Hand-over after the visit to the gift-shop chain

They want a hand-crank music box with a hinged lid, as a souvenir for adults. It fits in the palm, and the buyer turns a handle and hears "Ode to Joy" with a simple accompaniment, over and over. No batteries.

What we agreed:

- 50,000 a year in all, in runs of a few hundred, each run with its own colour and pattern on the case.
- It ships assembled in their present carton, 100 x 60 x 50 mm inside, with the handle left in any position.
- Under 100 g.
- One verse lasts 12 to 18 s at an easy 2.5 turns a second. When the hand stops, the music stops, and it carries on from the same place.
- No more than 1 N at the handle.
- People will turn it backwards. That must do no harm.
- With the lid open they will put a finger on whatever moves. A drag of 5 N must break nothing.
- The handle must stand a knock of 15 N across its outer end, and 50 N pressing it towards the box.
- The lid stays open by itself, and stands a 10 N push backwards at its free edge.
- It should be heard clearly 3 m away in a quiet room.
- Use is indoors, in dry rooms.

The maker is an ordinary gift and novelty firm. It has injection moulding, presses, CNC turning and milling, wood and sheet cutting, wire forming, painting and hand assembly. Regular suppliers do castings, extrusions, springs, heat treatment, plating, printing and standard hardware.

The designer's answer:

**What the brief comes down to**

At 2.5 turns a second, a verse of 12 to 18 s takes 30 to 45 turns of the handle. The mechanism must gear down by that much, hold its place when released, and slip when turned backwards. The heaviest loads come from outside: the knock and the push on the handle, and the finger on the moving parts.

**From hand to tune**

1. *Sound source: a steel comb plucked by a pinned drum.* The melody has five pitches. Four of them repeat on successive beats, and a pin that meets a ringing tooth damps it, so those four get two teeth each. Nine melody teeth and nine lower ones make 18, from C5 to C7 (523 to 2,093 Hz).

2. *Gearing: one worm and a 36-tooth wheel.* A crank directly on the drum would play the verse in 0.4 s. A single spur pair with a 10-tooth pinion needs at least 300 teeth, which at module 0.4 is 120 mm across and larger than the carton. Two spur stages would fit, but would not hold the drum. With 36 teeth the verse lasts 36 / 2.5 = 14.4 s. The worm's lead angle is atan(0.4 / 5.2) = 4.4°, which locks while friction is above about 0.07.

3. *Layout: drum front to back, crank out of the right side.* The crank lies at 90° to the drum and stands 23 mm out of the case. Out of the front it would make the box 52 + 23 = 75 mm deep, against 60.

**Drum and comb**

4. *Drum: a curled strip of DC01 steel, 0.4 thick and 13 across, with its pins lanced out of it.* The tune has 66 pins. Setting loose ones would mean 3.3 million a year, and a moulded drum cannot draw past pins that point all ways. The verse takes 32 steps of 1.28 mm round the shell; the seam lies on the last, silent one. The length is 15.3 between outer tracks, 0.75 of pin window beyond each, and 1.6 under each cap: 20 mm.

5. *Comb: O1 tool steel, pitch 0.9, teeth 11 to 17.5 long on a root 2 thick.* A plain tooth 0.35 thick would need sqrt(825,000 x 0.35 / 523) = 23.5 mm for the lowest note. The six bass teeth therefore keep a weight near the tip. The pins lift each tooth 0.5 mm. The worst plain tooth is then stressed to 1.5 x 210,000 x 0.326 x 0.5 / 11.3² = about 400 MPa, and as much the other way as it rings. Smooth hardened steel endures about 700; the slit roots still need a life run.

**Turning it the wrong way**

6. *A ratchet between wheel and drum.* Backwards, the pins would wedge the teeth. So the worm wheel turns freely on the drum's axle, and two pawls moulded on it push a crown of 36 ramped teeth on the gear cap. Backwards they click over. They catch again within one turn of the crank, because one crown tooth is one wheel tooth. A rim 0.15 mm outside the pawls stops them from spreading if the drum is held. Wheel and caps are acetal; the worm is nylon, which wears well against it.

**Frame, crank and knob**

7. *One die-cast zinc frame, 47 x 38.5 x 22.* It holds the drum, crank and comb in line, which separate brackets would not. A well in its 2.5 mm base lets the drum hang to 1.5 mm above the floor. A third post, left unbored, takes the wire's end thrust.

8. *Crank: 2.5 mm hard-drawn wire, throw 8.5.* The 15 N knock at the knob's end acts 36.5 mm from the bearing post: 15 x 36.5 / 1.53 = 357 MPa, against a yield of 600. A brass knob spins between two pinched wings and the wire's head.

**A case that changes with every run**

9. *Seven panels of 3.6 mm plywood, painted as sheets and laser cut.* A moulded case would suit 50,000 identical boxes, but here each few hundred would be decorated as finished shells. Flat sheets take any pattern, and a new outline is only a new file. The floor also serves as soundboard, so the frame is screwed hard onto it.

10. *Lid: two tabs of the panel itself, 4.62 mm across the diagonal, in 4.9 mm holes.* It needs no hinge hardware. It opens to 137° and leans on the back wall.

11. *The crank passes the right wall through an 8.5 mm hole.* That leaves 3 mm round the wire, so wood never acts as a bearing, and the wall can be threaded over the finished crank.

12. *Cover: the seventh panel, fixed under the lid.* A finger's 5 N is 17 times what bends a single short tooth to 400 MPa, so no finger may reach the comb. The cover lies 1 mm above the posts and the worm, with a tab glued into each side wall. Three slots of 40 x 4 mm show the drum and let the tune out. They are too narrow for a fingertip, and the teeth lie 12.6 mm below the cover's top.

**Making**

- Panels: laser cut; the floor's screw holes are then countersunk.
- Frame: die cast with 1 to 2° of draft, then drilled, tapped and reamed in one jig.
- Comb: blanked, milled and slit while soft, hardened, then trimmed to pitch.
- Drum shell: pins lanced in the flat strip, which is then curled and nickel plated.
- Caps, worm wheel, worm: injection moulded.
- Crank: headed, given its knob, bent, plated, then pinched and knurled.
- Knob: turned, then plated together with the crank.
- Bought: M4 x 8 cone-point set screw with thread lock, 2 x 10 dowel pin, two M3 x 8 and three M2.5 x 8 screws.

**Assembly**

1. Press axle and shell into the gear cap, then the plain cap onto the shell. Slip on the worm wheel.
2. Lower the drum into the frame, slide its axle into the rear lug, and set the end play to 0.04 mm with the cone-point screw.
3. Lay the worm in mesh, back it with a fork, and press the crank through posts and worm.
4. Slide the comb along its fence until all teeth speak evenly, and tighten it. Grease worm and bearings.
5. Thread the right wall over knob and crank. Glue in the floor and screw the frame down.
6. Glue on front and back. Slide the cover in from the left and glue its tab into the right wall. Put one lid tab in its hole, and glue on the left wall to trap the other.

**Check against the brief**

- Carton: met. 88 wide, 53 deep over the knob's swing, 41.8 high over the ears.
- Palm: met. The case is 65 wide, adult palms about 70 to 95.
- Under 100 g: not shown. About 92 g is an estimate, and denser plywood could add 8. Weigh a first set; if it is over, thin the frame's base.
- Verse: met, 14.4 s.
- Stops and carries on: to be tested with grease. The lead angle should hold the drum.
- 1 N at the handle: met. Three teeth at 0.3 N and 5.37 mm make 4.8 N mm at the drum; at about 30% efficiency that is 4.8 / 36 / 0.3 / 8.5 = 0.05 N, plus bearing drag.
- Backwards: to be tested. The pawls should slip at about 3.5 N mm, or 0.65 N on a comb tooth.
- Finger at 5 N: met. Under the open lid it finds only the cover, where a rib between two slots bends to 5 x 40 / 4 / 8.6 = 6 MPa, against about 10 for thin birch plywood across its grain.
- Knock of 15 N: met. Wire 357 MPa; the post beside it 27 MPa, where cast zinc yields at about 210.
- Push of 50 N: met by wire and post, to be tested on the knob. Wire 50 x 8.5 / 1.53 = 278 MPa, or about 450 on the inside of the bend; end post 50 x 16.5 / 14.3 = 58 MPa. The knob bears on the two wings at about 179 MPa; pushed askew, it may sit on one at twice that, over brass's 310 or so, and dent. The wings must be pinched wider than 3 mm.
- Lid: staying open is met, the push not yet. It rests at 137°. The 10 N push puts 37 N on each tab, which bends it to about 13 MPa. Such plywood stands some 60 along its face grain but 10 across, so the grain must run from tab to tab; the model doesn't set it yet.
- Heard at 3 m: to be tested with the cover in place, as it may muffle the tune.
- Runs by pattern, indoor use: met; nothing is sealed.
- 50,000 a year: open. The hours for tuning 900,000 teeth must be worked out.

Weak spots that stay open:

- The ratchet is no overload clutch. If the drum is jammed solid, about 1 N at the knob bends the pawls for good. A slipping part must be added, or the buyer asked whether that may happen.
- The weights of the six bass teeth are estimates until a first comb has been tuned.
- The frame lies only 1 mm from the back wall, with nothing to spare.
- The cover is glued in, so the comb can't be set again in a finished box; ask the buyer whether repair is wanted.

design.py (build123d, millimetres) builds the pieces and their assembly, and ends with product, the parts list, where each made piece names the folder of its shop programs. Its other words: bodies: what moves as one, the first standing still; joins: how the copies of a body hold; joints: a tree, each at 0 in the pose drawn; holds_by: the pair that keeps a setting, or hand, or load; stops: copies that meet at the end of a range; couples: gears, screws, belts and cables; followers: pushed along until they touch; plucks: bent aside at the tip; order: each copy with the way it comes from, and how far; show: about six seconds of the product at work; teeth: the notes of a comb; set: formed after fitting; along: threaded on before the wire is fixed; limbs: a latch, tab or flap that bends as part of its piece; yearly: how many are made in a year; spec: the ratings, loads, sizes and flows of such a product; turn: leaves its place by turning.

FILE: design.py
"""Hand-crank music box: an 18-note movement in a finger-jointed plywood case."""
from itertools import zip_longest
from math import acos, atan2, cos, degrees, hypot, pi, radians, sin, sqrt, tan

from build123d import *


# Case
WIDTH, DEPTH, HEIGHT, PLY = 65, 52, 38.5, 3.6
FINGER, FINGERS = 4, 4  # the sides' fingers are square, so they stand a little proud
TAB, TAB_PITCH, FRONT_TABS = 9.5, 13.5, 4
INNER_W, INNER_D, FRONT_H = WIDTH - 2 * PLY, DEPTH - 2 * FINGER, HEIGHT - FINGER
LID_W, LID_TAIL, LID_TAB, EAR_R = 57, 4.2, 2.9, 5.5
HINGE_Y, HINGE_Z = 17, FRONT_H + PLY / 2
HINGE_D, CRANK_HOLE, SIDE_TABS = 4.9, 8.5, 3
COVER_Z, COVER_D, COVER_TAB, SLOT_L, SLOT_W, SLOTS = 26.6, 43.6, 16, 40, 4, 3  # 1 mm above the posts and the worm

# Gearing: 36 to 1, so the tune takes 14.4 s at 2.5 turns a second; the lead angle of 4.4 degrees locks the drum
MODULE, GEAR_TEETH, PRESSURE, GEAR_FACE, GEAR_CORE_D, THINNING = 0.4, 36, radians(20), 2.6, 11.2, 0.1
WORM_D, WORM_L, WORM_CHAMFER, GROOVE_TIP, NECK_D, COLLAR_T = 6, 7, 0.8, 0.35, 4, 1
WORM_BORE, AXLE_BORE, LEAD_IN = 2.43, 1.95, 0.2
LEAD, GEAR_R, GROOVE_DEPTH = pi * MODULE, MODULE * GEAR_TEETH / 2, 2.25 * MODULE

# Frame: its origin lies on its centre line, under the drum's axis
FRAME_AT = Vector(7.5, 2.5, PLY)
FRAME_L, FRAME_W, FRAME_END, WALL, DRAFT = 43.5, 37, -31, 2.5, 1
WELL_L, WELL_W, WELL_Y = 14, 28.7, 0.35
MOUNTS = [(-24.5, -14), (-24.5, 14), (12, 0)]
MOUNT_THREAD, MOUNT_HOLE, MOUNT_HEAD, MOUNT_SINK, BOSS_D, BOSS_H, SCREW_L = 2.5, 2.9, 5.6, 6, 5.6, 5, 8
DRUM_Y, DRUM_Z, SEAT_Z, SEAT_WALL, SEAT_CORE, FENCE_X, FENCE_L = -1, 9.2, 12, 2, 4, -20.8, 8
SHAFT_Y, SHAFT_Z = 13, DRUM_Z + GEAR_R + WORM_D / 2 - MODULE
POST_X, POST_T, POST_W, POST_H, END_POST_X = 10, 3.6, 6.6, 22, -18.5
BEARING_D, CRANK_PLAY, END_PLAY = 2.6, 0.2, 0.04
LUG_W, FRONT_LUG_Y, FRONT_LUG_T, REAR_LUG_Y = 8, -17, 4.8, 16.5
AXLE_D, AXLE_L, JOURNAL_L, PIVOT_BORE, PIVOT_THREAD, CONE_SEAT_D, CONE_TIP_D = 2, 10, 1.5, 2.05, 4, 3, 0.4
LEAN = tan(radians(DRAFT))

# Drum
DRUM_D, DRUM_L, SHELL_T, SEAM = 13, 20, 0.4, 0.1
PIN_W, PIN_TIP, PIN_TAPER, PIN_H, PIN_BEND, PIN_K = 0.7, 0.5, 0.2, 0.8, 0.2, 0.38
PIN_ROOT, PIN_ARC = PIN_BEND + SHELL_T / 2, pi / 2 * (PIN_BEND + PIN_K * SHELL_T)
PIN_FLAT = PIN_ARC + PIN_H - PIN_BEND
CAP_D, CAP_GRIP, CAP_WALL, HUB_D, HUB_L = 15.4, 1.6, 1.2, 5, 3
RIBS, RIB_R, RIB_TIGHT, CAP_TIGHT, NOTCH_W, KEY_W = 12, 0.2, 0.2, 0.06, 2, 1.8
TUNE = [  # the teeth plucked on each beat of the Ode to Joy
    (2, 13), (6, 14), (3, 15), (4, 16), (0, 17), (7, 15), (6, 13), (5, 8, 11),
    (1, 9), (4, 10), (6, 12), (2, 14), (0, 6, 13), (8, 11), (3, 12), (5,),
    (2, 13), (6, 14), (3, 15), (4, 16), (5, 17), (7, 15), (6, 13), (5, 8, 11),
    (1, 9), (4, 10), (7, 12), (6, 14), (0, 5, 11), (4, 9), (2, 6, 10)]
BEATS = len(TUNE) + 1  # the seam takes the last

# Ratchet: two pawls of the worm wheel drive a crown on the gear cap, and click over it when cranked backwards
CROWN_TEETH, CROWN_R, CROWN_W, CROWN_H, CROWN_RAMP = 36, 4.6, 1.6, 0.4, 0.75
PAWL_W, PAWL_T, PAWL_ARC, PAWL_FOOT, PAWL_PRELOAD, WHEEL_BORE = 1.2, 0.8, 100, 20, 0.1, 2.1
RIM_D, RIM_T, RIM_H = 10.7, 1, 1.3
WHEEL_Y = DRUM_Y + DRUM_L / 2 + CAP_WALL
WHEEL_L = round(REAR_LUG_Y - WALL / 2 + (DRUM_Z - HUB_D / 2 - WALL) * LEAN - END_PLAY / 2 - WHEEL_Y, 2)
WEB_Z = SHAFT_Y - GEAR_FACE / 2 - WHEEL_Y  # the teeth are centred under the worm

# Comb: tooth 0 is the lowest and lies at the gear end; notes that repeat quickly have two teeth
NOTES = [72, 74, 77, 79, 81, 82, 84, 86, 88, 89, 89, 91, 91, 93, 93, 94, 96, 96]  # MIDI, C5 to C7
WEIGHTS = [1.83, 1.57, 1.15, 0.96, 0.81, 0.79]  # how deep the bass teeth are at their weights, as tuned
PITCH, COMB_L, COMB_T, MID_TOOTH, ROOT_SLANT = 0.9, 26, 2, 14.2, 23
TOOTH_T, HOLLOW_W, HOLLOW_R, HOLLOW_BACK, TIP_L, SIDE_STOCK = 0.35, 8, 1, 0.55, 2, 0.3
COMB_THREAD, COMB_HOLE, COMB_SCREW_Y, COMB_SCREW_BACK = 3, 3.6, (-6, 2.5), 6
LIFT = 0.5  # takes 0.13 N on the lowest tooth, and 0.3 N and 405 MPa on the highest
SLIT = 0.4  # as wide as the thinnest saw
COMB_EAR = 4  # the vise holds the comb by it for slitting
TRACKS = [((len(NOTES) - 1) / 2 - i) * PITCH for i in range(len(NOTES))]
SLITS = [(len(NOTES) / 2 - i) * PITCH for i in range(len(NOTES) + 1)]
COMB_W = len(NOTES) * PITCH - SLIT + 2 * SIDE_STOCK
RELEASE_Z = SEAT_Z + COMB_T - TOOTH_T + LIFT - DRUM_Z  # so high above the drum's axis a pin lets its tooth go
COMB_AT = Vector(-sqrt((DRUM_D / 2 + PIN_H) ** 2 - RELEASE_Z ** 2), DRUM_Y, SEAT_Z)

# Crank: x runs from the middle of the worm
WIRE_D, THROW, BEND_R, ARM_X, CRANK_POSE = 2.5, 8.5, 2.5, 28.5, -59
KNOB_X, KNOB_D, KNOB_L, KNOB_EDGE = 40, 6, 8, 0.3
WING_L, WING_W, WING_T = 2, 3, 0.7
KNOB_BORE, KNOB_RECESS_D, KNOB_RECESS, KNOB_PLAY = 2.6, 4.4, 3.5, 0.15
HEAD_D, HEAD_L, KNURL_D, KNURL_L, KNURL_RIBS = 3.4, 0.8, 2.58, 7, 12
HEAD_X = KNOB_X + KNOB_L - KNOB_RECESS + KNOB_PLAY
POST_FACE = POST_T / 2 - (SHAFT_Z - WALL) * LEAN
SHAFT_TIP_X, COLLAR_X = END_POST_X + POST_FACE + CRANK_PLAY / 2, round(POST_X - POST_FACE - CRANK_PLAY, 1)

ON_EDGE = (Align.CENTER, Align.MIN)
STANDING = (Align.CENTER, Align.CENTER, Align.MIN)
HANGING = (Align.CENTER, Align.CENTER, Align.MAX)


def root_x(y):
    """The slanted line of the comb teeth's roots; their tips lie on x = 0."""
    return -MID_TOOTH - y * tan(radians(ROOT_SLANT))


COMB_SCREWS = [(root_x(y) - COMB_SCREW_BACK, y) for y in COMB_SCREW_Y]
EAR_X = root_x(SLITS[-1]) - COMB_T / 2
HERTZ = [440 * 2 ** ((note - 69) / 12) for note in NOTES]
RING = 825e3  # a plain steel tooth rings at RING x thickness / length squared
TRIMS = {y: TOOTH_T - hertz * root_x(y) ** 2 / RING for y, hertz in list(zip(TRACKS, HERTZ))[len(WEIGHTS):]}


def make_floor():
    with BuildPart() as floor:
        with BuildSketch():
            Rectangle(INNER_W, INNER_D)
            with GridLocations(TAB_PITCH, 0, FRONT_TABS, 1):
                Rectangle(TAB, INNER_D + 2 * PLY)
            with GridLocations(0, TAB_PITCH, 1, SIDE_TABS):
                Rectangle(WIDTH, TAB)
        extrude(amount=PLY)
        with Locations((FRAME_AT.X, FRAME_AT.Y)), Locations(*MOUNTS), Locations(Rot(X=180)):
            CounterSinkHole(MOUNT_HOLE / 2, MOUNT_SINK / 2, counter_sink_angle=90)  # for ISO 10642 M2.5
    return floor.part


def long_wall(height):
    with BuildPart() as wall:
        with BuildSketch():
            Rectangle(INNER_W, height, align=ON_EDGE)
            with Locations((0, FINGERS * FINGER)), GridLocations(0, 2 * FINGER, 1, FINGERS):
                Rectangle(WIDTH, FINGER, align=ON_EDGE)
            with GridLocations(TAB_PITCH, 0, FRONT_TABS, 1):
                Rectangle(TAB, PLY, align=ON_EDGE, mode=Mode.SUBTRACT)
        extrude(amount=PLY)
    return wall.part


def make_front_wall():
    return long_wall(FRONT_H)


def make_back_wall():
    return long_wall(HEIGHT)


def make_left_wall():
    with BuildPart() as wall:
        with BuildSketch():
            Rectangle(DEPTH, HEIGHT, align=ON_EDGE)
            with Locations((0, FINGERS * FINGER)), GridLocations(DEPTH - FINGER, 2 * FINGER, 2, FINGERS):
                Rectangle(FINGER, FINGER, align=ON_EDGE, mode=Mode.SUBTRACT)
            with GridLocations(TAB_PITCH, 0, SIDE_TABS, 1):
                Rectangle(TAB, PLY, align=ON_EDGE, mode=Mode.SUBTRACT)
            with Locations((0, COVER_Z)):
                Rectangle(COVER_TAB, PLY, align=ON_EDGE, mode=Mode.SUBTRACT)
            with Locations((HINGE_Y, HINGE_Z)):
                Circle(EAR_R)
                Circle(HINGE_D / 2, mode=Mode.SUBTRACT)
        extrude(amount=PLY)
    return wall.part


def make_right_wall():
    with BuildPart() as wall:
        add(make_left_wall())
        with Locations((FRAME_AT.Y + SHAFT_Y, PLY + SHAFT_Z)):  # knob and crank thread through it
            Hole(CRANK_HOLE / 2)
    return wall.part


def make_lid():
    with BuildPart() as lid:
        with BuildSketch():
            Rectangle(WIDTH, LID_TAB)  # the tabs turn in the sides' ears
            with Locations((0, LID_TAIL)):
                Rectangle(LID_W, DEPTH / 2 + HINGE_Y + LID_TAIL, align=(Align.CENTER, Align.MAX))
        extrude(amount=PLY)
    return lid.part


def make_cover():  # its slots let the tune out, but no finger in
    with BuildPart() as cover:
        with BuildSketch():
            Rectangle(INNER_W, COVER_D)
            Rectangle(WIDTH, COVER_TAB)
            with GridLocations(0, 2 * SLOT_W, 1, SLOTS):
                Rectangle(SLOT_L, SLOT_W, mode=Mode.SUBTRACT)
        extrude(amount=PLY)
    return cover.part


def frame_casting():
    fence_y = (COMB_W + SEAT_WALL) / 2 - (SEAT_Z - WALL) * LEAN
    top, across_seat = Plane.XY.offset(WALL), Axis.X.located(Rot(Z=ROOT_SLANT))
    with BuildPart() as frame:
        with BuildSketch():  # base
            with Locations((FRAME_END + FRAME_L / 2, 0)):
                RectangleRounded(FRAME_L, FRAME_W, 3)
            with Locations(MOUNTS[2]):
                Circle(4)
            with Locations((0, FRONT_LUG_Y)):
                RectangleRounded(LUG_W + 2, FRONT_LUG_T + 1.2, 1)
        extrude(amount=WALL, taper=2 * DRAFT)
        with BuildSketch(), Locations((0, WELL_Y)):  # drum well
            RectangleRounded(WELL_L, WELL_W, 2)
        extrude(amount=WALL, taper=-2 * DRAFT, mode=Mode.SUBTRACT)
        with BuildSketch(top), Locations(*MOUNTS):
            Circle(BOSS_D / 2)
        extrude(amount=BOSS_H - WALL, taper=2 * DRAFT)
        with BuildSketch(top) as seat, Locations((COMB_AT.X, COMB_AT.Y)):  # comb seat: a wall and two bosses
            with Locations((-MID_TOOTH - SEAT_WALL, 0)):
                Rectangle(SEAT_WALL, COMB_W + COMB_EAR, rotation=ROOT_SLANT)
            with Locations(*COMB_SCREWS):
                Rectangle(2 * COMB_THREAD, 2 * COMB_THREAD, rotation=ROOT_SLANT)
            with Locations((FENCE_X, fence_y)):
                Rectangle(FENCE_L, SEAT_WALL)
            fillet(seat.vertices().sort_by(across_seat)[4:], 0.6)
            fillet(seat.vertices().sort_by(across_seat)[:4], 2.5)
        extrude(amount=SEAT_Z - WALL)
        draft(frame.faces(Select.LAST).filter_by(Plane.XY, reverse=True), top, DRAFT)
        with BuildSketch(Pos(COMB_AT)), Locations((FENCE_X, fence_y)):  # fence: the comb slides along it to the pins
            RectangleRounded(FENCE_L - 1, 2 * fence_y - COMB_W, 0.6)
        extrude(amount=COMB_T, taper=2 * DRAFT)
        for x, y, size_x, size_y, height in [
                (POST_X, SHAFT_Y, POST_T, POST_W, POST_H),
                (-POST_X, SHAFT_Y, POST_T, POST_W, POST_H),
                (END_POST_X, SHAFT_Y, POST_T, POST_W, POST_H),  # takes the worm's thrust
                (0, FRONT_LUG_Y, LUG_W, FRONT_LUG_T, DRUM_Z + LUG_W / 2),
                (0, REAR_LUG_Y, LUG_W, WALL, DRUM_Z + LUG_W / 2)]:
            with BuildSketch(top), Locations((x, y)):
                RectangleRounded(size_x, size_y, 0.8)
            extrude(amount=height - WALL, taper=DRAFT)
        base = frame.faces().filter_by(Plane.XY).sort_by(Axis.Z)[1]
        *feet, well = base.inner_wires().sort_by(SortBy.LENGTH)
        fillet([edge for foot in feet for edge in foot.edges()], 0.4)
        with BuildSketch(), Locations((COMB_AT.X, COMB_AT.Y)), Locations(*COMB_SCREWS):  # cores under the seat
            Circle(2.4)
        extrude(amount=SEAT_CORE, taper=10, mode=Mode.SUBTRACT)
    return frame.part


def make_frame():  # drilled, tapped and reamed
    with BuildPart() as frame:
        add(frame_casting())
        for d, reach in [(PIVOT_THREAD, FRAME_W), (PIVOT_BORE, -FRAME_W)]:  # M4 in the front lug, reamed in the rear
            with BuildSketch(Plane.XZ), Locations((0, DRUM_Z)):
                Circle(d / 2)
            extrude(amount=reach, mode=Mode.SUBTRACT)
        with BuildSketch(Plane.YZ), Locations((SHAFT_Y, SHAFT_Z)):  # the crank's bearings, reamed in line
            Circle(BEARING_D / 2)
        extrude(amount=POST_X + POST_T, both=True, mode=Mode.SUBTRACT)
        with Locations(*MOUNTS):
            Hole(MOUNT_THREAD / 2)  # M2.5
        with Locations(COMB_AT), Locations(*COMB_SCREWS):
            Hole(COMB_THREAD / 2)  # M3
    return frame.part


def make_comb():  # thin teeth that blend into a thick root; the bass ones keep a weight near the tip
    edge, foot, from_tip = COMB_W / 2, -COMB_W / 2 - COMB_EAR, (Align.MAX, Align.CENTER, Align.MIN)
    with BuildPart() as comb:
        with BuildSketch() as blank:
            Polygon((-COMB_L, edge), (-COMB_L, foot), (EAR_X, foot), (EAR_X, -edge), (0, -edge), (0, edge), align=None)
            fillet(blank.vertices().sort_by(Axis.X)[:4], COMB_T / 2)
            with Locations(*COMB_SCREWS):  # M3 clearance, in which the comb is set toward the pins
                Circle(COMB_HOLE / 2, mode=Mode.SUBTRACT)
        extrude(amount=COMB_T)
        for x, slant in [(-MID_TOOTH - HOLLOW_BACK, ROOT_SLANT), (-TIP_L, 0)]:  # hollows behind and before the weights
            with BuildSketch(Location((x, 0, 0), (90, slant, 0))):
                RectangleRounded(HOLLOW_W, 2 * (COMB_T - TOOTH_T), HOLLOW_R, align=(Align.MIN, Align.CENTER))
            extrude(amount=COMB_W, both=True, mode=Mode.SUBTRACT)
        for y, weight in zip_longest(TRACKS, WEIGHTS, fillvalue=TOOTH_T):
            with Locations((0, y)):
                Box(-root_x(y) - HOLLOW_W / 2, PITCH, COMB_T - weight, align=from_tip, mode=Mode.SUBTRACT)
        for y in SLITS:
            with Locations((0, y)):
                Box(-root_x(y), SLIT, COMB_T, align=from_tip, mode=Mode.SUBTRACT)
        for y, trim in TRIMS.items():  # the plain teeth are tuned on top
            with Locations((0, y, COMB_T - trim)):
                Box(-root_x(y), PITCH - SLIT, trim, align=from_tip, mode=Mode.SUBTRACT)
    return comb.part


def make_drum_shell():  # curled strip with its seam on +x
    r, spread = DRUM_D / 2, degrees(2 * PIN_W / DRUM_D)
    section = Plane.XZ.rotated((0, 0, -spread / 2))
    with BuildPart() as window:
        with BuildSketch(section), Locations((r, -PIN_ROOT)):
            Rectangle(3 * SHELL_T, PIN_FLAT, align=ON_EDGE)
        revolve(revolution_arc=spread)
        end = window.faces().sort_by(Axis.Z)[-1]
        chamfer(end.edges().filter_by(GeomType.LINE), (PIN_W - PIN_TIP) / 2, PIN_TAPER, reference=end)
    with BuildPart() as pin:
        with BuildSketch(section):
            with Locations((r + PIN_BEND, -PIN_ROOT)):
                Circle(PIN_BEND + SHELL_T)
                Circle(PIN_BEND, mode=Mode.SUBTRACT)
                Rectangle(PIN_H, PIN_H, align=(Align.MAX, Align.MIN), mode=Mode.INTERSECT)
            with Locations((r + PIN_BEND, 0)):
                Rectangle(PIN_H - PIN_BEND, SHELL_T, align=(Align.MIN, Align.CENTER))
        revolve(revolution_arc=spread)
        end = pin.faces().sort_by(Axis.X)[-1]
        chamfer(end.edges().filter_by(GeomType.LINE), (PIN_W - PIN_TIP) / 2, PIN_TAPER, reference=end)
    with BuildPart() as shell:
        with BuildSketch():
            Circle(r)
            Circle(r - SHELL_T, mode=Mode.SUBTRACT)
            Rectangle(DRUM_D, SEAM, align=(Align.MIN, Align.CENTER), mode=Mode.SUBTRACT)
        extrude(amount=DRUM_L / 2, both=True)
        with Locations((r, 0, DRUM_L / 2)):  # notch for the gear cap's key
            Box(r, NOTCH_W, CAP_GRIP, align=HANGING, mode=Mode.SUBTRACT)
        with Locations(*[Rot(Z=-360 * beat / BEATS) * Rot(X=180 if TRACKS[tooth] < 0 else 0) * Pos(Z=abs(TRACKS[tooth]))
                         for beat, chord in enumerate(TUNE, 1) for tooth in chord]):
            add(window.part, mode=Mode.SUBTRACT)
            add(pin.part)
    return shell.part


def cap_cup():  # pressed over an end of the shell, which seats on z = 0; it keeps the seam from opening
    with BuildPart() as cup:
        with BuildSketch(Plane.XY.offset(-CAP_GRIP)):
            Circle(CAP_D / 2)
        extrude(amount=CAP_GRIP + CAP_WALL, taper=DRAFT)
        with BuildSketch():
            Circle((DRUM_D - CAP_TIGHT) / 2)
            with PolarLocations((DRUM_D - RIB_TIGHT) / 2 + RIB_R, RIBS, 180 / RIBS):  # crush ribs
                Circle(RIB_R, mode=Mode.SUBTRACT)
        extrude(amount=-CAP_GRIP, mode=Mode.SUBTRACT)
        with Locations((0, 0, -CAP_GRIP)):
            Cone(DRUM_D / 2 + LEAD_IN, DRUM_D / 2 - LEAD_IN, 2 * LEAD_IN, align=STANDING, mode=Mode.SUBTRACT)
        Cylinder(HUB_D / 2, HUB_L, align=HANGING)
        fillet(cup.edges(Select.LAST).sort_by(Axis.Z)[-1], CAP_WALL / 2)
    return cup.part


def make_gear_cap():
    with BuildPart() as tooth:
        with BuildSketch(Plane.YZ):
            Polygon((0, 0), (CROWN_RAMP, 0), (0, CROWN_H), align=None)
        extrude(amount=CROWN_W / 2, both=True)
    with BuildPart() as cap:
        add(cap_cup())
        with BuildSketch(Plane.YZ.offset(DRUM_D / 2)) as key:  # it finds the shell's notch before the ribs grip
            Rectangle(KEY_W, CAP_GRIP, align=(Align.CENTER, Align.MAX))
            chamfer(key.vertices().group_by(Axis.Y)[0], 2 * LEAD_IN)
        extrude(amount=CAP_WALL * 3 / 4, both=True)
        with BuildSketch(Plane.XY.offset(CAP_WALL)):  # a rim backs the pawls, which would spread if the drum is held
            Circle(RIM_D / 2 + RIM_T)
            Circle(RIM_D / 2, mode=Mode.SUBTRACT)
        extrude(amount=RIM_H, taper=DRAFT)
        with Locations((0, 0, CAP_WALL)):
            Hole(AXLE_BORE / 2, AXLE_L - WHEEL_L - JOURNAL_L)  # ISO 2338 2 m6 is pressed to its floor
            with PolarLocations(CROWN_R, CROWN_TEETH, start_angle=0.5):
                add(tooth.part)
    return cap.part


def make_plain_cap():
    with BuildPart() as cap:
        add(cap_cup())
        with Locations((0, 0, CAP_WALL)):  # runs on the 90 degree point of ISO 7434 M4, which sets its play
            CounterSinkHole(0.5, CONE_SEAT_D / 2, HUB_L, counter_sink_angle=90)
    return cap.part


def flank(r):
    """The point of a gear tooth's involute at radius r."""
    roll = acos(min(1, GEAR_R * cos(PRESSURE) / r))
    angle = (LEAD / 2 - THINNING) / GEAR_R / 2 + tan(PRESSURE) - PRESSURE - tan(roll) + roll
    return r * cos(angle), r * sin(angle)

def make_worm_wheel():  # turns on the drum's axle, with its hub against the gear cap on z = 0
    root_r, tip_r, nose = GEAR_R - 1.25 * MODULE, GEAR_R + MODULE, WEB_Z - PAWL_T
    with BuildSketch() as tooth:
        with BuildLine():
            side = ThreePointArc(flank(root_r), flank(GEAR_R), flank(tip_r))
            Line(side @ 0, (root_r - MODULE, 0))
            Line(side @ 1, ((side @ 1).X, 0))
            mirror(about=Plane.XZ)
        make_face()
    with BuildPart() as pawl:  # drawn unbent: its nose presses into the crown, and holds the drum on its cone
        with BuildSketch(Plane.XZ), Locations((CROWN_R, nose)):
            Rectangle(PAWL_W, PAWL_T, align=ON_EDGE)
        revolve(axis=-Axis.Z, revolution_arc=PAWL_ARC + PAWL_FOOT)
        with BuildSketch(Plane.YZ.offset(CROWN_R - PAWL_W / 2)):
            Polygon((0, -PAWL_PRELOAD), (0, nose), (-PAWL_W, nose), align=None)
        extrude(amount=PAWL_W - LEAD_IN)
    with BuildPart() as window:  # behind the arm, so that it can spring
        with BuildSketch(Plane.XZ.rotated((0, 0, -PAWL_ARC))), Locations((GEAR_CORE_D / 2, WEB_Z)):
            Rectangle((GEAR_CORE_D - HUB_D) / 2, GEAR_FACE, align=(Align.MAX, Align.MIN))
        revolve(revolution_arc=PAWL_ARC + PAWL_FOOT)
    with BuildPart() as wheel:
        with BuildSketch(Plane.XY.offset(WEB_Z)) as rim:
            Circle(root_r)
            with PolarLocations(0, GEAR_TEETH):
                add(tooth.sketch)
            fillet(rim.vertices().sort_by_distance((0, 0))[:2 * GEAR_TEETH], MODULE / 4)
        extrude(amount=GEAR_FACE)
        with Locations((0, 0, WEB_Z + CAP_WALL)):
            Cylinder(GEAR_CORE_D / 2, GEAR_FACE, align=STANDING, mode=Mode.SUBTRACT)
        Cylinder(HUB_D / 2, WHEEL_L, align=STANDING)
        fillet(wheel.faces().filter_by(Plane.XY).sort_by(Axis.Z)[2].edges(), CAP_WALL / 3)
        with PolarLocations(0, 2, PAWL_ARC / 2):
            add(window.part, mode=Mode.SUBTRACT)
            add(pawl.part)
        Hole(WHEEL_BORE / 2)
    return wheel.part


def headed_wire():
    with BuildPart() as wire:
        with BuildLine():
            FilletPolyline((SHAFT_TIP_X, 0), (ARM_X, 0), (ARM_X, THROW), (HEAD_X, THROW), radius=BEND_R)
        with BuildSketch(Plane.YZ.offset(SHAFT_TIP_X)):
            Circle(WIRE_D / 2)
        sweep()
        chamfer(wire.edges().sort_by(Axis.X)[0], LEAD_IN)
        with BuildSketch(Plane.YZ.offset(HEAD_X)), Locations((THROW, 0)):  # head inside the knob
            Circle(HEAD_D / 2)
        extrude(amount=HEAD_L)
    return wire.part

def make_crank():
    stop_x = KNOB_X - KNOB_PLAY
    with BuildPart() as crank:
        add(headed_wire())
        with BuildSketch(Plane.YZ.offset(stop_x)), Locations((THROW, 0)):  # four dents raise two wings
            with GridLocations(WING_T + 1, 2 * WIRE_D - WING_W + 1, 2, 2):
                Rectangle(1, 1)
        extrude(amount=-WING_L, mode=Mode.SUBTRACT)
        with BuildSketch(Plane.XZ.offset(-THROW)) as wings, Locations((stop_x, 0)):  # they stop the knob
            Rectangle(WING_L, WING_W, align=(Align.MAX, Align.CENTER))
            fillet(wings.vertices().group_by(Axis.X)[0], WING_L / 2)
        extrude(amount=WING_T / 2, both=True)
        with BuildSketch(Plane.YZ), PolarLocations(KNURL_D / 2 - RIB_R, KNURL_RIBS):  # drives the worm
            RegularPolygon(RIB_R, 4)
        extrude(amount=KNURL_L)
    return crank.part


def make_worm():  # single start, right hand; pressed fast on the wire, not rolled into it
    root_r, turns = WORM_D / 2 - GROOVE_DEPTH, round(WORM_L / LEAD) + 2
    reach = GROOVE_DEPTH + 0.1
    mouth = GROOVE_TIP / 2 + reach * tan(PRESSURE)
    with BuildPart() as groove:
        with BuildLine():
            Helix(LEAD, LEAD, root_r)
        with BuildSketch(Plane.XZ), Locations((root_r, 0)):
            Polygon((0, -GROOVE_TIP / 2), (reach, -mouth), (reach, mouth), (0, GROOVE_TIP / 2), align=None)
        sweep(is_frenet=True)
    with BuildPart() as worm:
        Cylinder(WORM_D / 2, WORM_L, rotation=(0, 0, 90))
        chamfer(worm.edges().filter_by(GeomType.CIRCLE), WORM_CHAMFER)
        for turn in range(turns):
            with Locations((0, 0, (turn - turns // 2) * LEAD)):
                add(groove.part, mode=Mode.SUBTRACT)
        Cylinder(NECK_D / 2, COLLAR_X, align=STANDING)
        with Locations((0, 0, COLLAR_X)):  # the collar lies by the right post, and keeps the crank in
            Cylinder(WORM_D / 2, COLLAR_T, align=HANGING)
            fillet(worm.edges(Select.LAST).filter_by(GeomType.CIRCLE).sort_by(SortBy.RADIUS)[0], COLLAR_T / 2)
            CounterSinkHole(WORM_BORE / 2, WIRE_D / 2 + LEAD_IN)
    return worm.part


def make_knob():
    with BuildPart() as knob:
        Cylinder(KNOB_D / 2, KNOB_L, align=STANDING)
        fillet(knob.edges().filter_by(GeomType.CIRCLE), KNOB_EDGE)
        with Locations((0, 0, KNOB_L)):
            CounterBoreHole(KNOB_BORE / 2, KNOB_RECESS_D / 2, KNOB_RECESS)
    return knob.part


def make_pivot_screw():  # ISO 7434 M4x8, with its point on z = 0
    with BuildPart() as screw:
        Cylinder(PIVOT_THREAD / 2, SCREW_L, align=STANDING)
        chamfer(screw.edges().sort_by(Axis.Z)[0], (PIVOT_THREAD - CONE_TIP_D) / 2)
        chamfer(screw.edges().sort_by(Axis.Z)[-1], LEAD_IN)
        with Locations((0, 0, SCREW_L)):
            Box(0.6, PIVOT_THREAD, 1.2, align=HANGING, mode=Mode.SUBTRACT)
    return screw.part


def make_drum_axle():  # ISO 2338 2x10
    with BuildPart() as axle:
        Cylinder(AXLE_D / 2, AXLE_L, align=STANDING)
        chamfer(axle.edges().filter_by(GeomType.CIRCLE), LEAD_IN)
    return axle.part


def make_comb_screw():  # ISO 7045 M3x8
    with BuildPart() as screw:
        Cylinder(2.8, 2.4, align=STANDING)
        fillet(screw.edges().sort_by(Axis.Z)[-1], 1.2)
        with Locations(screw.faces().sort_by(Axis.Z)[-1]), PolarLocations(0, 2, angular_range=180):
            Box(3, 0.7, 1.5, align=HANGING, mode=Mode.SUBTRACT)
        Cylinder(COMB_THREAD / 2, SCREW_L, align=HANGING)
    return screw.part


def make_mounting_screw():  # ISO 10642 M2.5x8
    with BuildPart() as screw:
        Cone(MOUNT_THREAD / 2, MOUNT_HEAD / 2, (MOUNT_HEAD - MOUNT_THREAD) / 2, align=HANGING)
        Cylinder(MOUNT_THREAD / 2, SCREW_L, align=HANGING)
        with BuildSketch():
            RegularPolygon(0.75, 6, major_radius=False)
        extrude(amount=-1, mode=Mode.SUBTRACT)
    return screw.part


DRUM, SHAFT, COMB = FRAME_AT + (0, DRUM_Y, DRUM_Z), FRAME_AT + (0, SHAFT_Y, SHAFT_Z), FRAME_AT + COMB_AT
SEAM_ANGLE = -(5 * 360 + CRANK_POSE) / GEAR_TEETH  # in mesh with the worm, the seam at the comb
ON_DRUM = Plane(DRUM, x_dir=(0, 0, 1), z_dir=(0, 1, 0)).location * Rot(Z=SEAM_ANGLE)
ON_WHEEL = ON_DRUM * Location((0, 0, WHEEL_Y - DRUM_Y))
POINT = DRUM - (0, DRUM_L / 2 + CAP_WALL + END_PLAY / 2 - (CONE_SEAT_D - CONE_TIP_D) / 2, 0)
ON_CRANK = Location(SHAFT, (CRANK_POSE, 0, 0))
ON_KNOB = ON_CRANK * Location((KNOB_X, THROW, 0), (0, 90, 0))
SUNK = (MOUNT_SINK - MOUNT_HEAD) / 2  # the screw heads stay off the table
BACK_EDGE = (INNER_D / 2 - HINGE_Y, HEIGHT - HINGE_Z)  # the open lid leans on it
LID_OPEN = round(degrees(atan2(*BACK_EDGE) + acos(PLY / 2 / hypot(*BACK_EDGE))))

if __name__ == "__main__":
    comb_screw, mounting_screw = make_comb_screw(), make_mounting_screw()
    assembly = Compound(children=[
        Location() * make_floor(),  # Floor-1
        Location((0, -INNER_D / 2, 0), (90, 0, 0)) * make_front_wall(),  # Front wall-1
        Location((0, INNER_D / 2 + PLY, 0), (90, 0, 0)) * make_back_wall(),  # Back wall-1
        Location(Plane.YZ.offset(-WIDTH / 2)) * make_left_wall(),  # Left wall-1
        Location(Plane.YZ.offset(INNER_W / 2)) * make_right_wall(),  # Right wall-1
        Location((0, HINGE_Y, FRONT_H)) * make_lid(),  # Lid-1
        Location((0, 0, COVER_Z)) * make_cover(),  # Cover-1
        Location(FRAME_AT) * make_frame(),  # Frame-1
        Location(COMB) * make_comb(),  # Comb-1
        ON_DRUM * make_drum_shell(),  # Drum shell-1
        ON_DRUM * Location((0, 0, DRUM_L / 2)) * make_gear_cap(),  # Gear cap-1
        ON_DRUM * Location((0, 0, -DRUM_L / 2), (180, 0, 0)) * make_plain_cap(),  # Plain cap-1
        ON_WHEEL * make_worm_wheel(),  # Worm wheel-1
        ON_WHEEL * Location((0, 0, WHEEL_L + JOURNAL_L - AXLE_L)) * make_drum_axle(),  # Drum axle-1
        Location(POINT, (90, 0, 0)) * make_pivot_screw(),  # Pivot screw-1
        ON_CRANK * make_crank(),  # Crank-1
        ON_CRANK * Location((0, 0, 0), (0, 90, 0)) * make_worm(),  # Worm-1
        ON_KNOB * make_knob(),  # Knob-1
        *[Location(COMB + (x, y, COMB_T)) * comb_screw for x, y in COMB_SCREWS],  # Comb screw
        *[Location(FRAME_AT + (x, y, SUNK - PLY), (180, 0, 0)) * mounting_screw for x, y in MOUNTS],  # Mounting screw
    ])

WALLS = ["Front wall-1", "Right wall-1", "Back wall-1", "Left wall-1"]
PAWLS, PAWL_ROOTS = {"first pawl": 1, "second pawl": -1}, Plane(ON_WHEEL * Rot(Z=-PAWL_ARC / 2))
CRANK = Plane(ON_CRANK)
product = {
    "name": "Hand-crank music box",
    "yearly": 50000,
    "pieces": {
        **{name: {"folder": name.lower().replace(" ", "_"), "material": "plywood", "finish": "#f2a5b1 paint"}
           for name in ["Floor", "Front wall", "Back wall", "Left wall", "Right wall", "Lid", "Cover"]},
        "Frame": {"folder": "frame", "material": "zinc", "finish": "zinc"},
        "Comb": {"folder": "comb", "material": "tool steel O1", "finish": "steel"},
        "Drum shell": {"folder": "drum_shell", "material": "steel DC01", "finish": "nickel"},
        "Gear cap": {"folder": "gear_cap", "material": "acetal (POM)", "finish": "black plastic"},
        "Plain cap": {"folder": "plain_cap", "material": "acetal (POM)", "finish": "black plastic"},
        # The crank's wire is hard drawn to a yield of 600 MPa, not annealed as for heading
        "Crank": {"folder": "crank", "material": "cold-heading steel C10C", "finish": "nickel", "set": True},
        "Worm": {"folder": "worm", "material": "PA6", "finish": "white plastic"},
        "Worm wheel": {"folder": "worm_wheel", "material": "acetal (POM)", "finish": "black plastic"},
        "Knob": {"folder": "knob", "material": "brass C360", "finish": "nickel"},
        "Pivot screw": {"bought": "slotted set screw, cone point, ISO 7434 M4x8, precoated with thread lock adhesive",
                        "material": "steel", "finish": "zinc steel", "grams": 0.6,
                        "threads": [{"male": True, "d": PIVOT_THREAD, "pitch": 0.7,
                                     "from": [0, 0, SCREW_L], "to": [0, 0, (PIVOT_THREAD - CONE_TIP_D) / 2]}]},
        "Drum axle": {"bought": "ISO2338 2x10"},
        "Comb screw": {"bought": "ISO7045 M3x8"},
        "Mounting screw": {"bought": "ISO10642 M2.5x8", "finish": "zinc steel"}},
    "bodies": {"case": ["Floor-1"], "lid": ["Lid-1"], "knob": ["Knob-1"], "crank": ["Crank-1", "Worm-1"],
               "wheel": ["Worm wheel-1"], "drum": ["Drum shell-1", "Gear cap-1", "Plain cap-1", "Drum axle-1"]},
    "joins": [*[[wall, "Floor-1", "glue"] for wall in WALLS],
              *[[wall, WALLS[i - 1], "glue"] for i, wall in enumerate(WALLS)],
              ["Cover-1", "Right wall-1", "glue"], ["Cover-1", "Left wall-1", "glue"],
              ["Drum shell-1", "Gear cap-1", "press"], ["Drum shell-1", "Plain cap-1", "press"],
              ["Drum axle-1", "Gear cap-1", "press"], ["Crank-1", "Worm-1", "press"],
              ["Pivot screw-1", "Frame-1", "glue"]],  # it is set, not tightened: its thread lock keeps the end play
    "joints": [  # worm, bearings and drum pivots are greased
        {"name": "lid", "type": "hinge", "on": "case", "moves": "lid", "at": [0, HINGE_Y, HINGE_Z],
         "axis": [-1, 0, 0], "range": [0, LID_OPEN], "holds_by": "hand"},
        {"name": "crank", "type": "hinge", "on": "case", "moves": "crank", "at": SHAFT, "axis": [-1, 0, 0],
         "holds_by": "hand"},
        {"name": "knob", "type": "hinge", "on": "crank", "moves": "knob", "at": ON_KNOB.position, "axis": [1, 0, 0]},
        {"name": "wheel", "type": "hinge", "on": "case", "moves": "wheel", "at": DRUM, "axis": [0, 1, 0]},
        {"name": "drum", "type": "hinge", "on": "wheel", "moves": "drum", "at": DRUM, "axis": [0, 1, 0],
         "holds_by": ["Worm wheel-1", "Gear cap-1"]}],  # the drum goes with the wheel, unless that turns backwards
    "stops": [{"joint": "lid", "at": 0, "between": ["Lid-1", "Front wall-1"]},
              {"joint": "lid", "at": LID_OPEN, "between": ["Lid-1", "Back wall-1"]}],
    "couples": [{"follows": "wheel", "drive": "crank", "ratio": 1 / GEAR_TEETH,
                 "between": ["Worm wheel-1", "Worm-1"]}],
    "limbs": [{"name": name, "of": "Worm wheel-1", "range": [0, 7.5], "axis": PAWL_ROOTS.x_dir * side,
               "at": PAWL_ROOTS.from_local_coords((side * CROWN_R, 0, WEB_Z - PAWL_T / 2)),
               "box": [[side * CROWN_R - 2.05, -CROWN_R, -1], [side * CROWN_R + 2.05, CROWN_R, WEB_Z]]}
              for name, side in PAWLS.items()],
    "followers": [{"joint": name, "between": [name, "Gear cap-1"], "toward": -1} for name in PAWLS],
    "plucks": [["Comb-1", "Drum shell-1"]],
    "teeth": [{"note_hz": round(hertz), "root": COMB + (root_x(y), y, COMB_T - TOOTH_T / 2),
               "tip": COMB + (0, y, COMB_T - TOOTH_T / 2)} for hertz, y in zip(HERTZ, TRACKS)],
    "order": [
        {"group": "drum", "steps": [
            {"put": ["Gear cap-1"]},
            {"put": ["Drum axle-1"], "from": [0, 1, 0], "travel": 10},
            {"put": ["Drum shell-1"], "from": [0, -1, 0], "travel": 10},
            {"put": ["Plain cap-1"], "from": [0, -1, 0], "travel": 10},
            {"put": ["Worm wheel-1"], "from": [0, 1, 0], "travel": 10}]},
        {"group": "crank", "steps": [  # the knob slides up to the head before the wire is bent and pinched
            {"put": ["Crank-1"]},
            {"put": ["Knob-1"], "along": "Crank-1"}]},
        {"put": ["Frame-1"]},
        {"put": ["@drum"], "path": [[0, -JOURNAL_L - 0.1, 0], [0, 0, 30]]},
        {"put": ["Pivot screw-1"], "from": [0, -1, 0], "travel": 15},
        {"put": ["Worm-1"], "from": [0, 0, 1], "travel": 20},  # a fork backs it while the crank is pressed through
        {"put": ["@crank"], "from": [1, 0, 0], "travel": 40},
        {"put": ["Comb-1"], "from": [0, 0, 1], "travel": 20},
        {"put": ["Comb screw-1", "Comb screw-2"], "from": [0, 0, 1], "travel": 20},
        {"put": ["Right wall-1"],  # held aslant, it threads over the knob and round both bends
         "turn": {"at": CRANK.from_local_coords((23.2, 5)), "axis": CRANK.z_dir, "angle": 24},
         "path": [CRANK.x_dir * x + CRANK.y_dir * y for x, y in [(1.8, 2.4), (5, 4.7), (8, 0.1), (20, 4)]]},
        {"put": ["Floor-1"], "from": [0, 0, -1], "travel": 15},
        {"put": ["Mounting screw-1", "Mounting screw-2", "Mounting screw-3"], "from": [0, 0, -1], "travel": 15},
        {"put": ["Front wall-1"], "from": [0, -1, 0], "travel": 15},
        {"put": ["Back wall-1"], "from": [0, 1, 0], "travel": 15},
        {"put": ["Cover-1"], "from": [-1, 0, 0], "travel": 65},
        {"put": ["Lid-1"], "path": [[-5, 0, 0], [0, 0, 15]]},
        {"put": ["Left wall-1"], "from": [-1, 0, 0], "travel": 15}],
    "show": [{"move": {"lid": LID_OPEN}, "seconds": 1.2},
             {"move": {"crank": 4320, "knob": 4320}, "seconds": 4.8, "steady": True}],
    "spec": {"size": [88, DEPTH, HINGE_Z + EAR_R], "grams": 92,
             "work": [{"drive": "crank", "by": "finger", "out": "wheel", "travel": 360 / GEAR_TEETH, "newtons": 10}],
             "loads": [{"joint": "crank", "newtons": 2},  # forwards only the comb resists; backwards the ratchet slips
                       {"on": "Knob-1", "newtons": 15, "way": [0, cos(radians(CRANK_POSE)), sin(radians(CRANK_POSE))]},
                       {"on": "Knob-1", "newtons": 50, "way": [-1, 0, 0]},
                       {"joint": "lid", "newtons": 10}]},
}
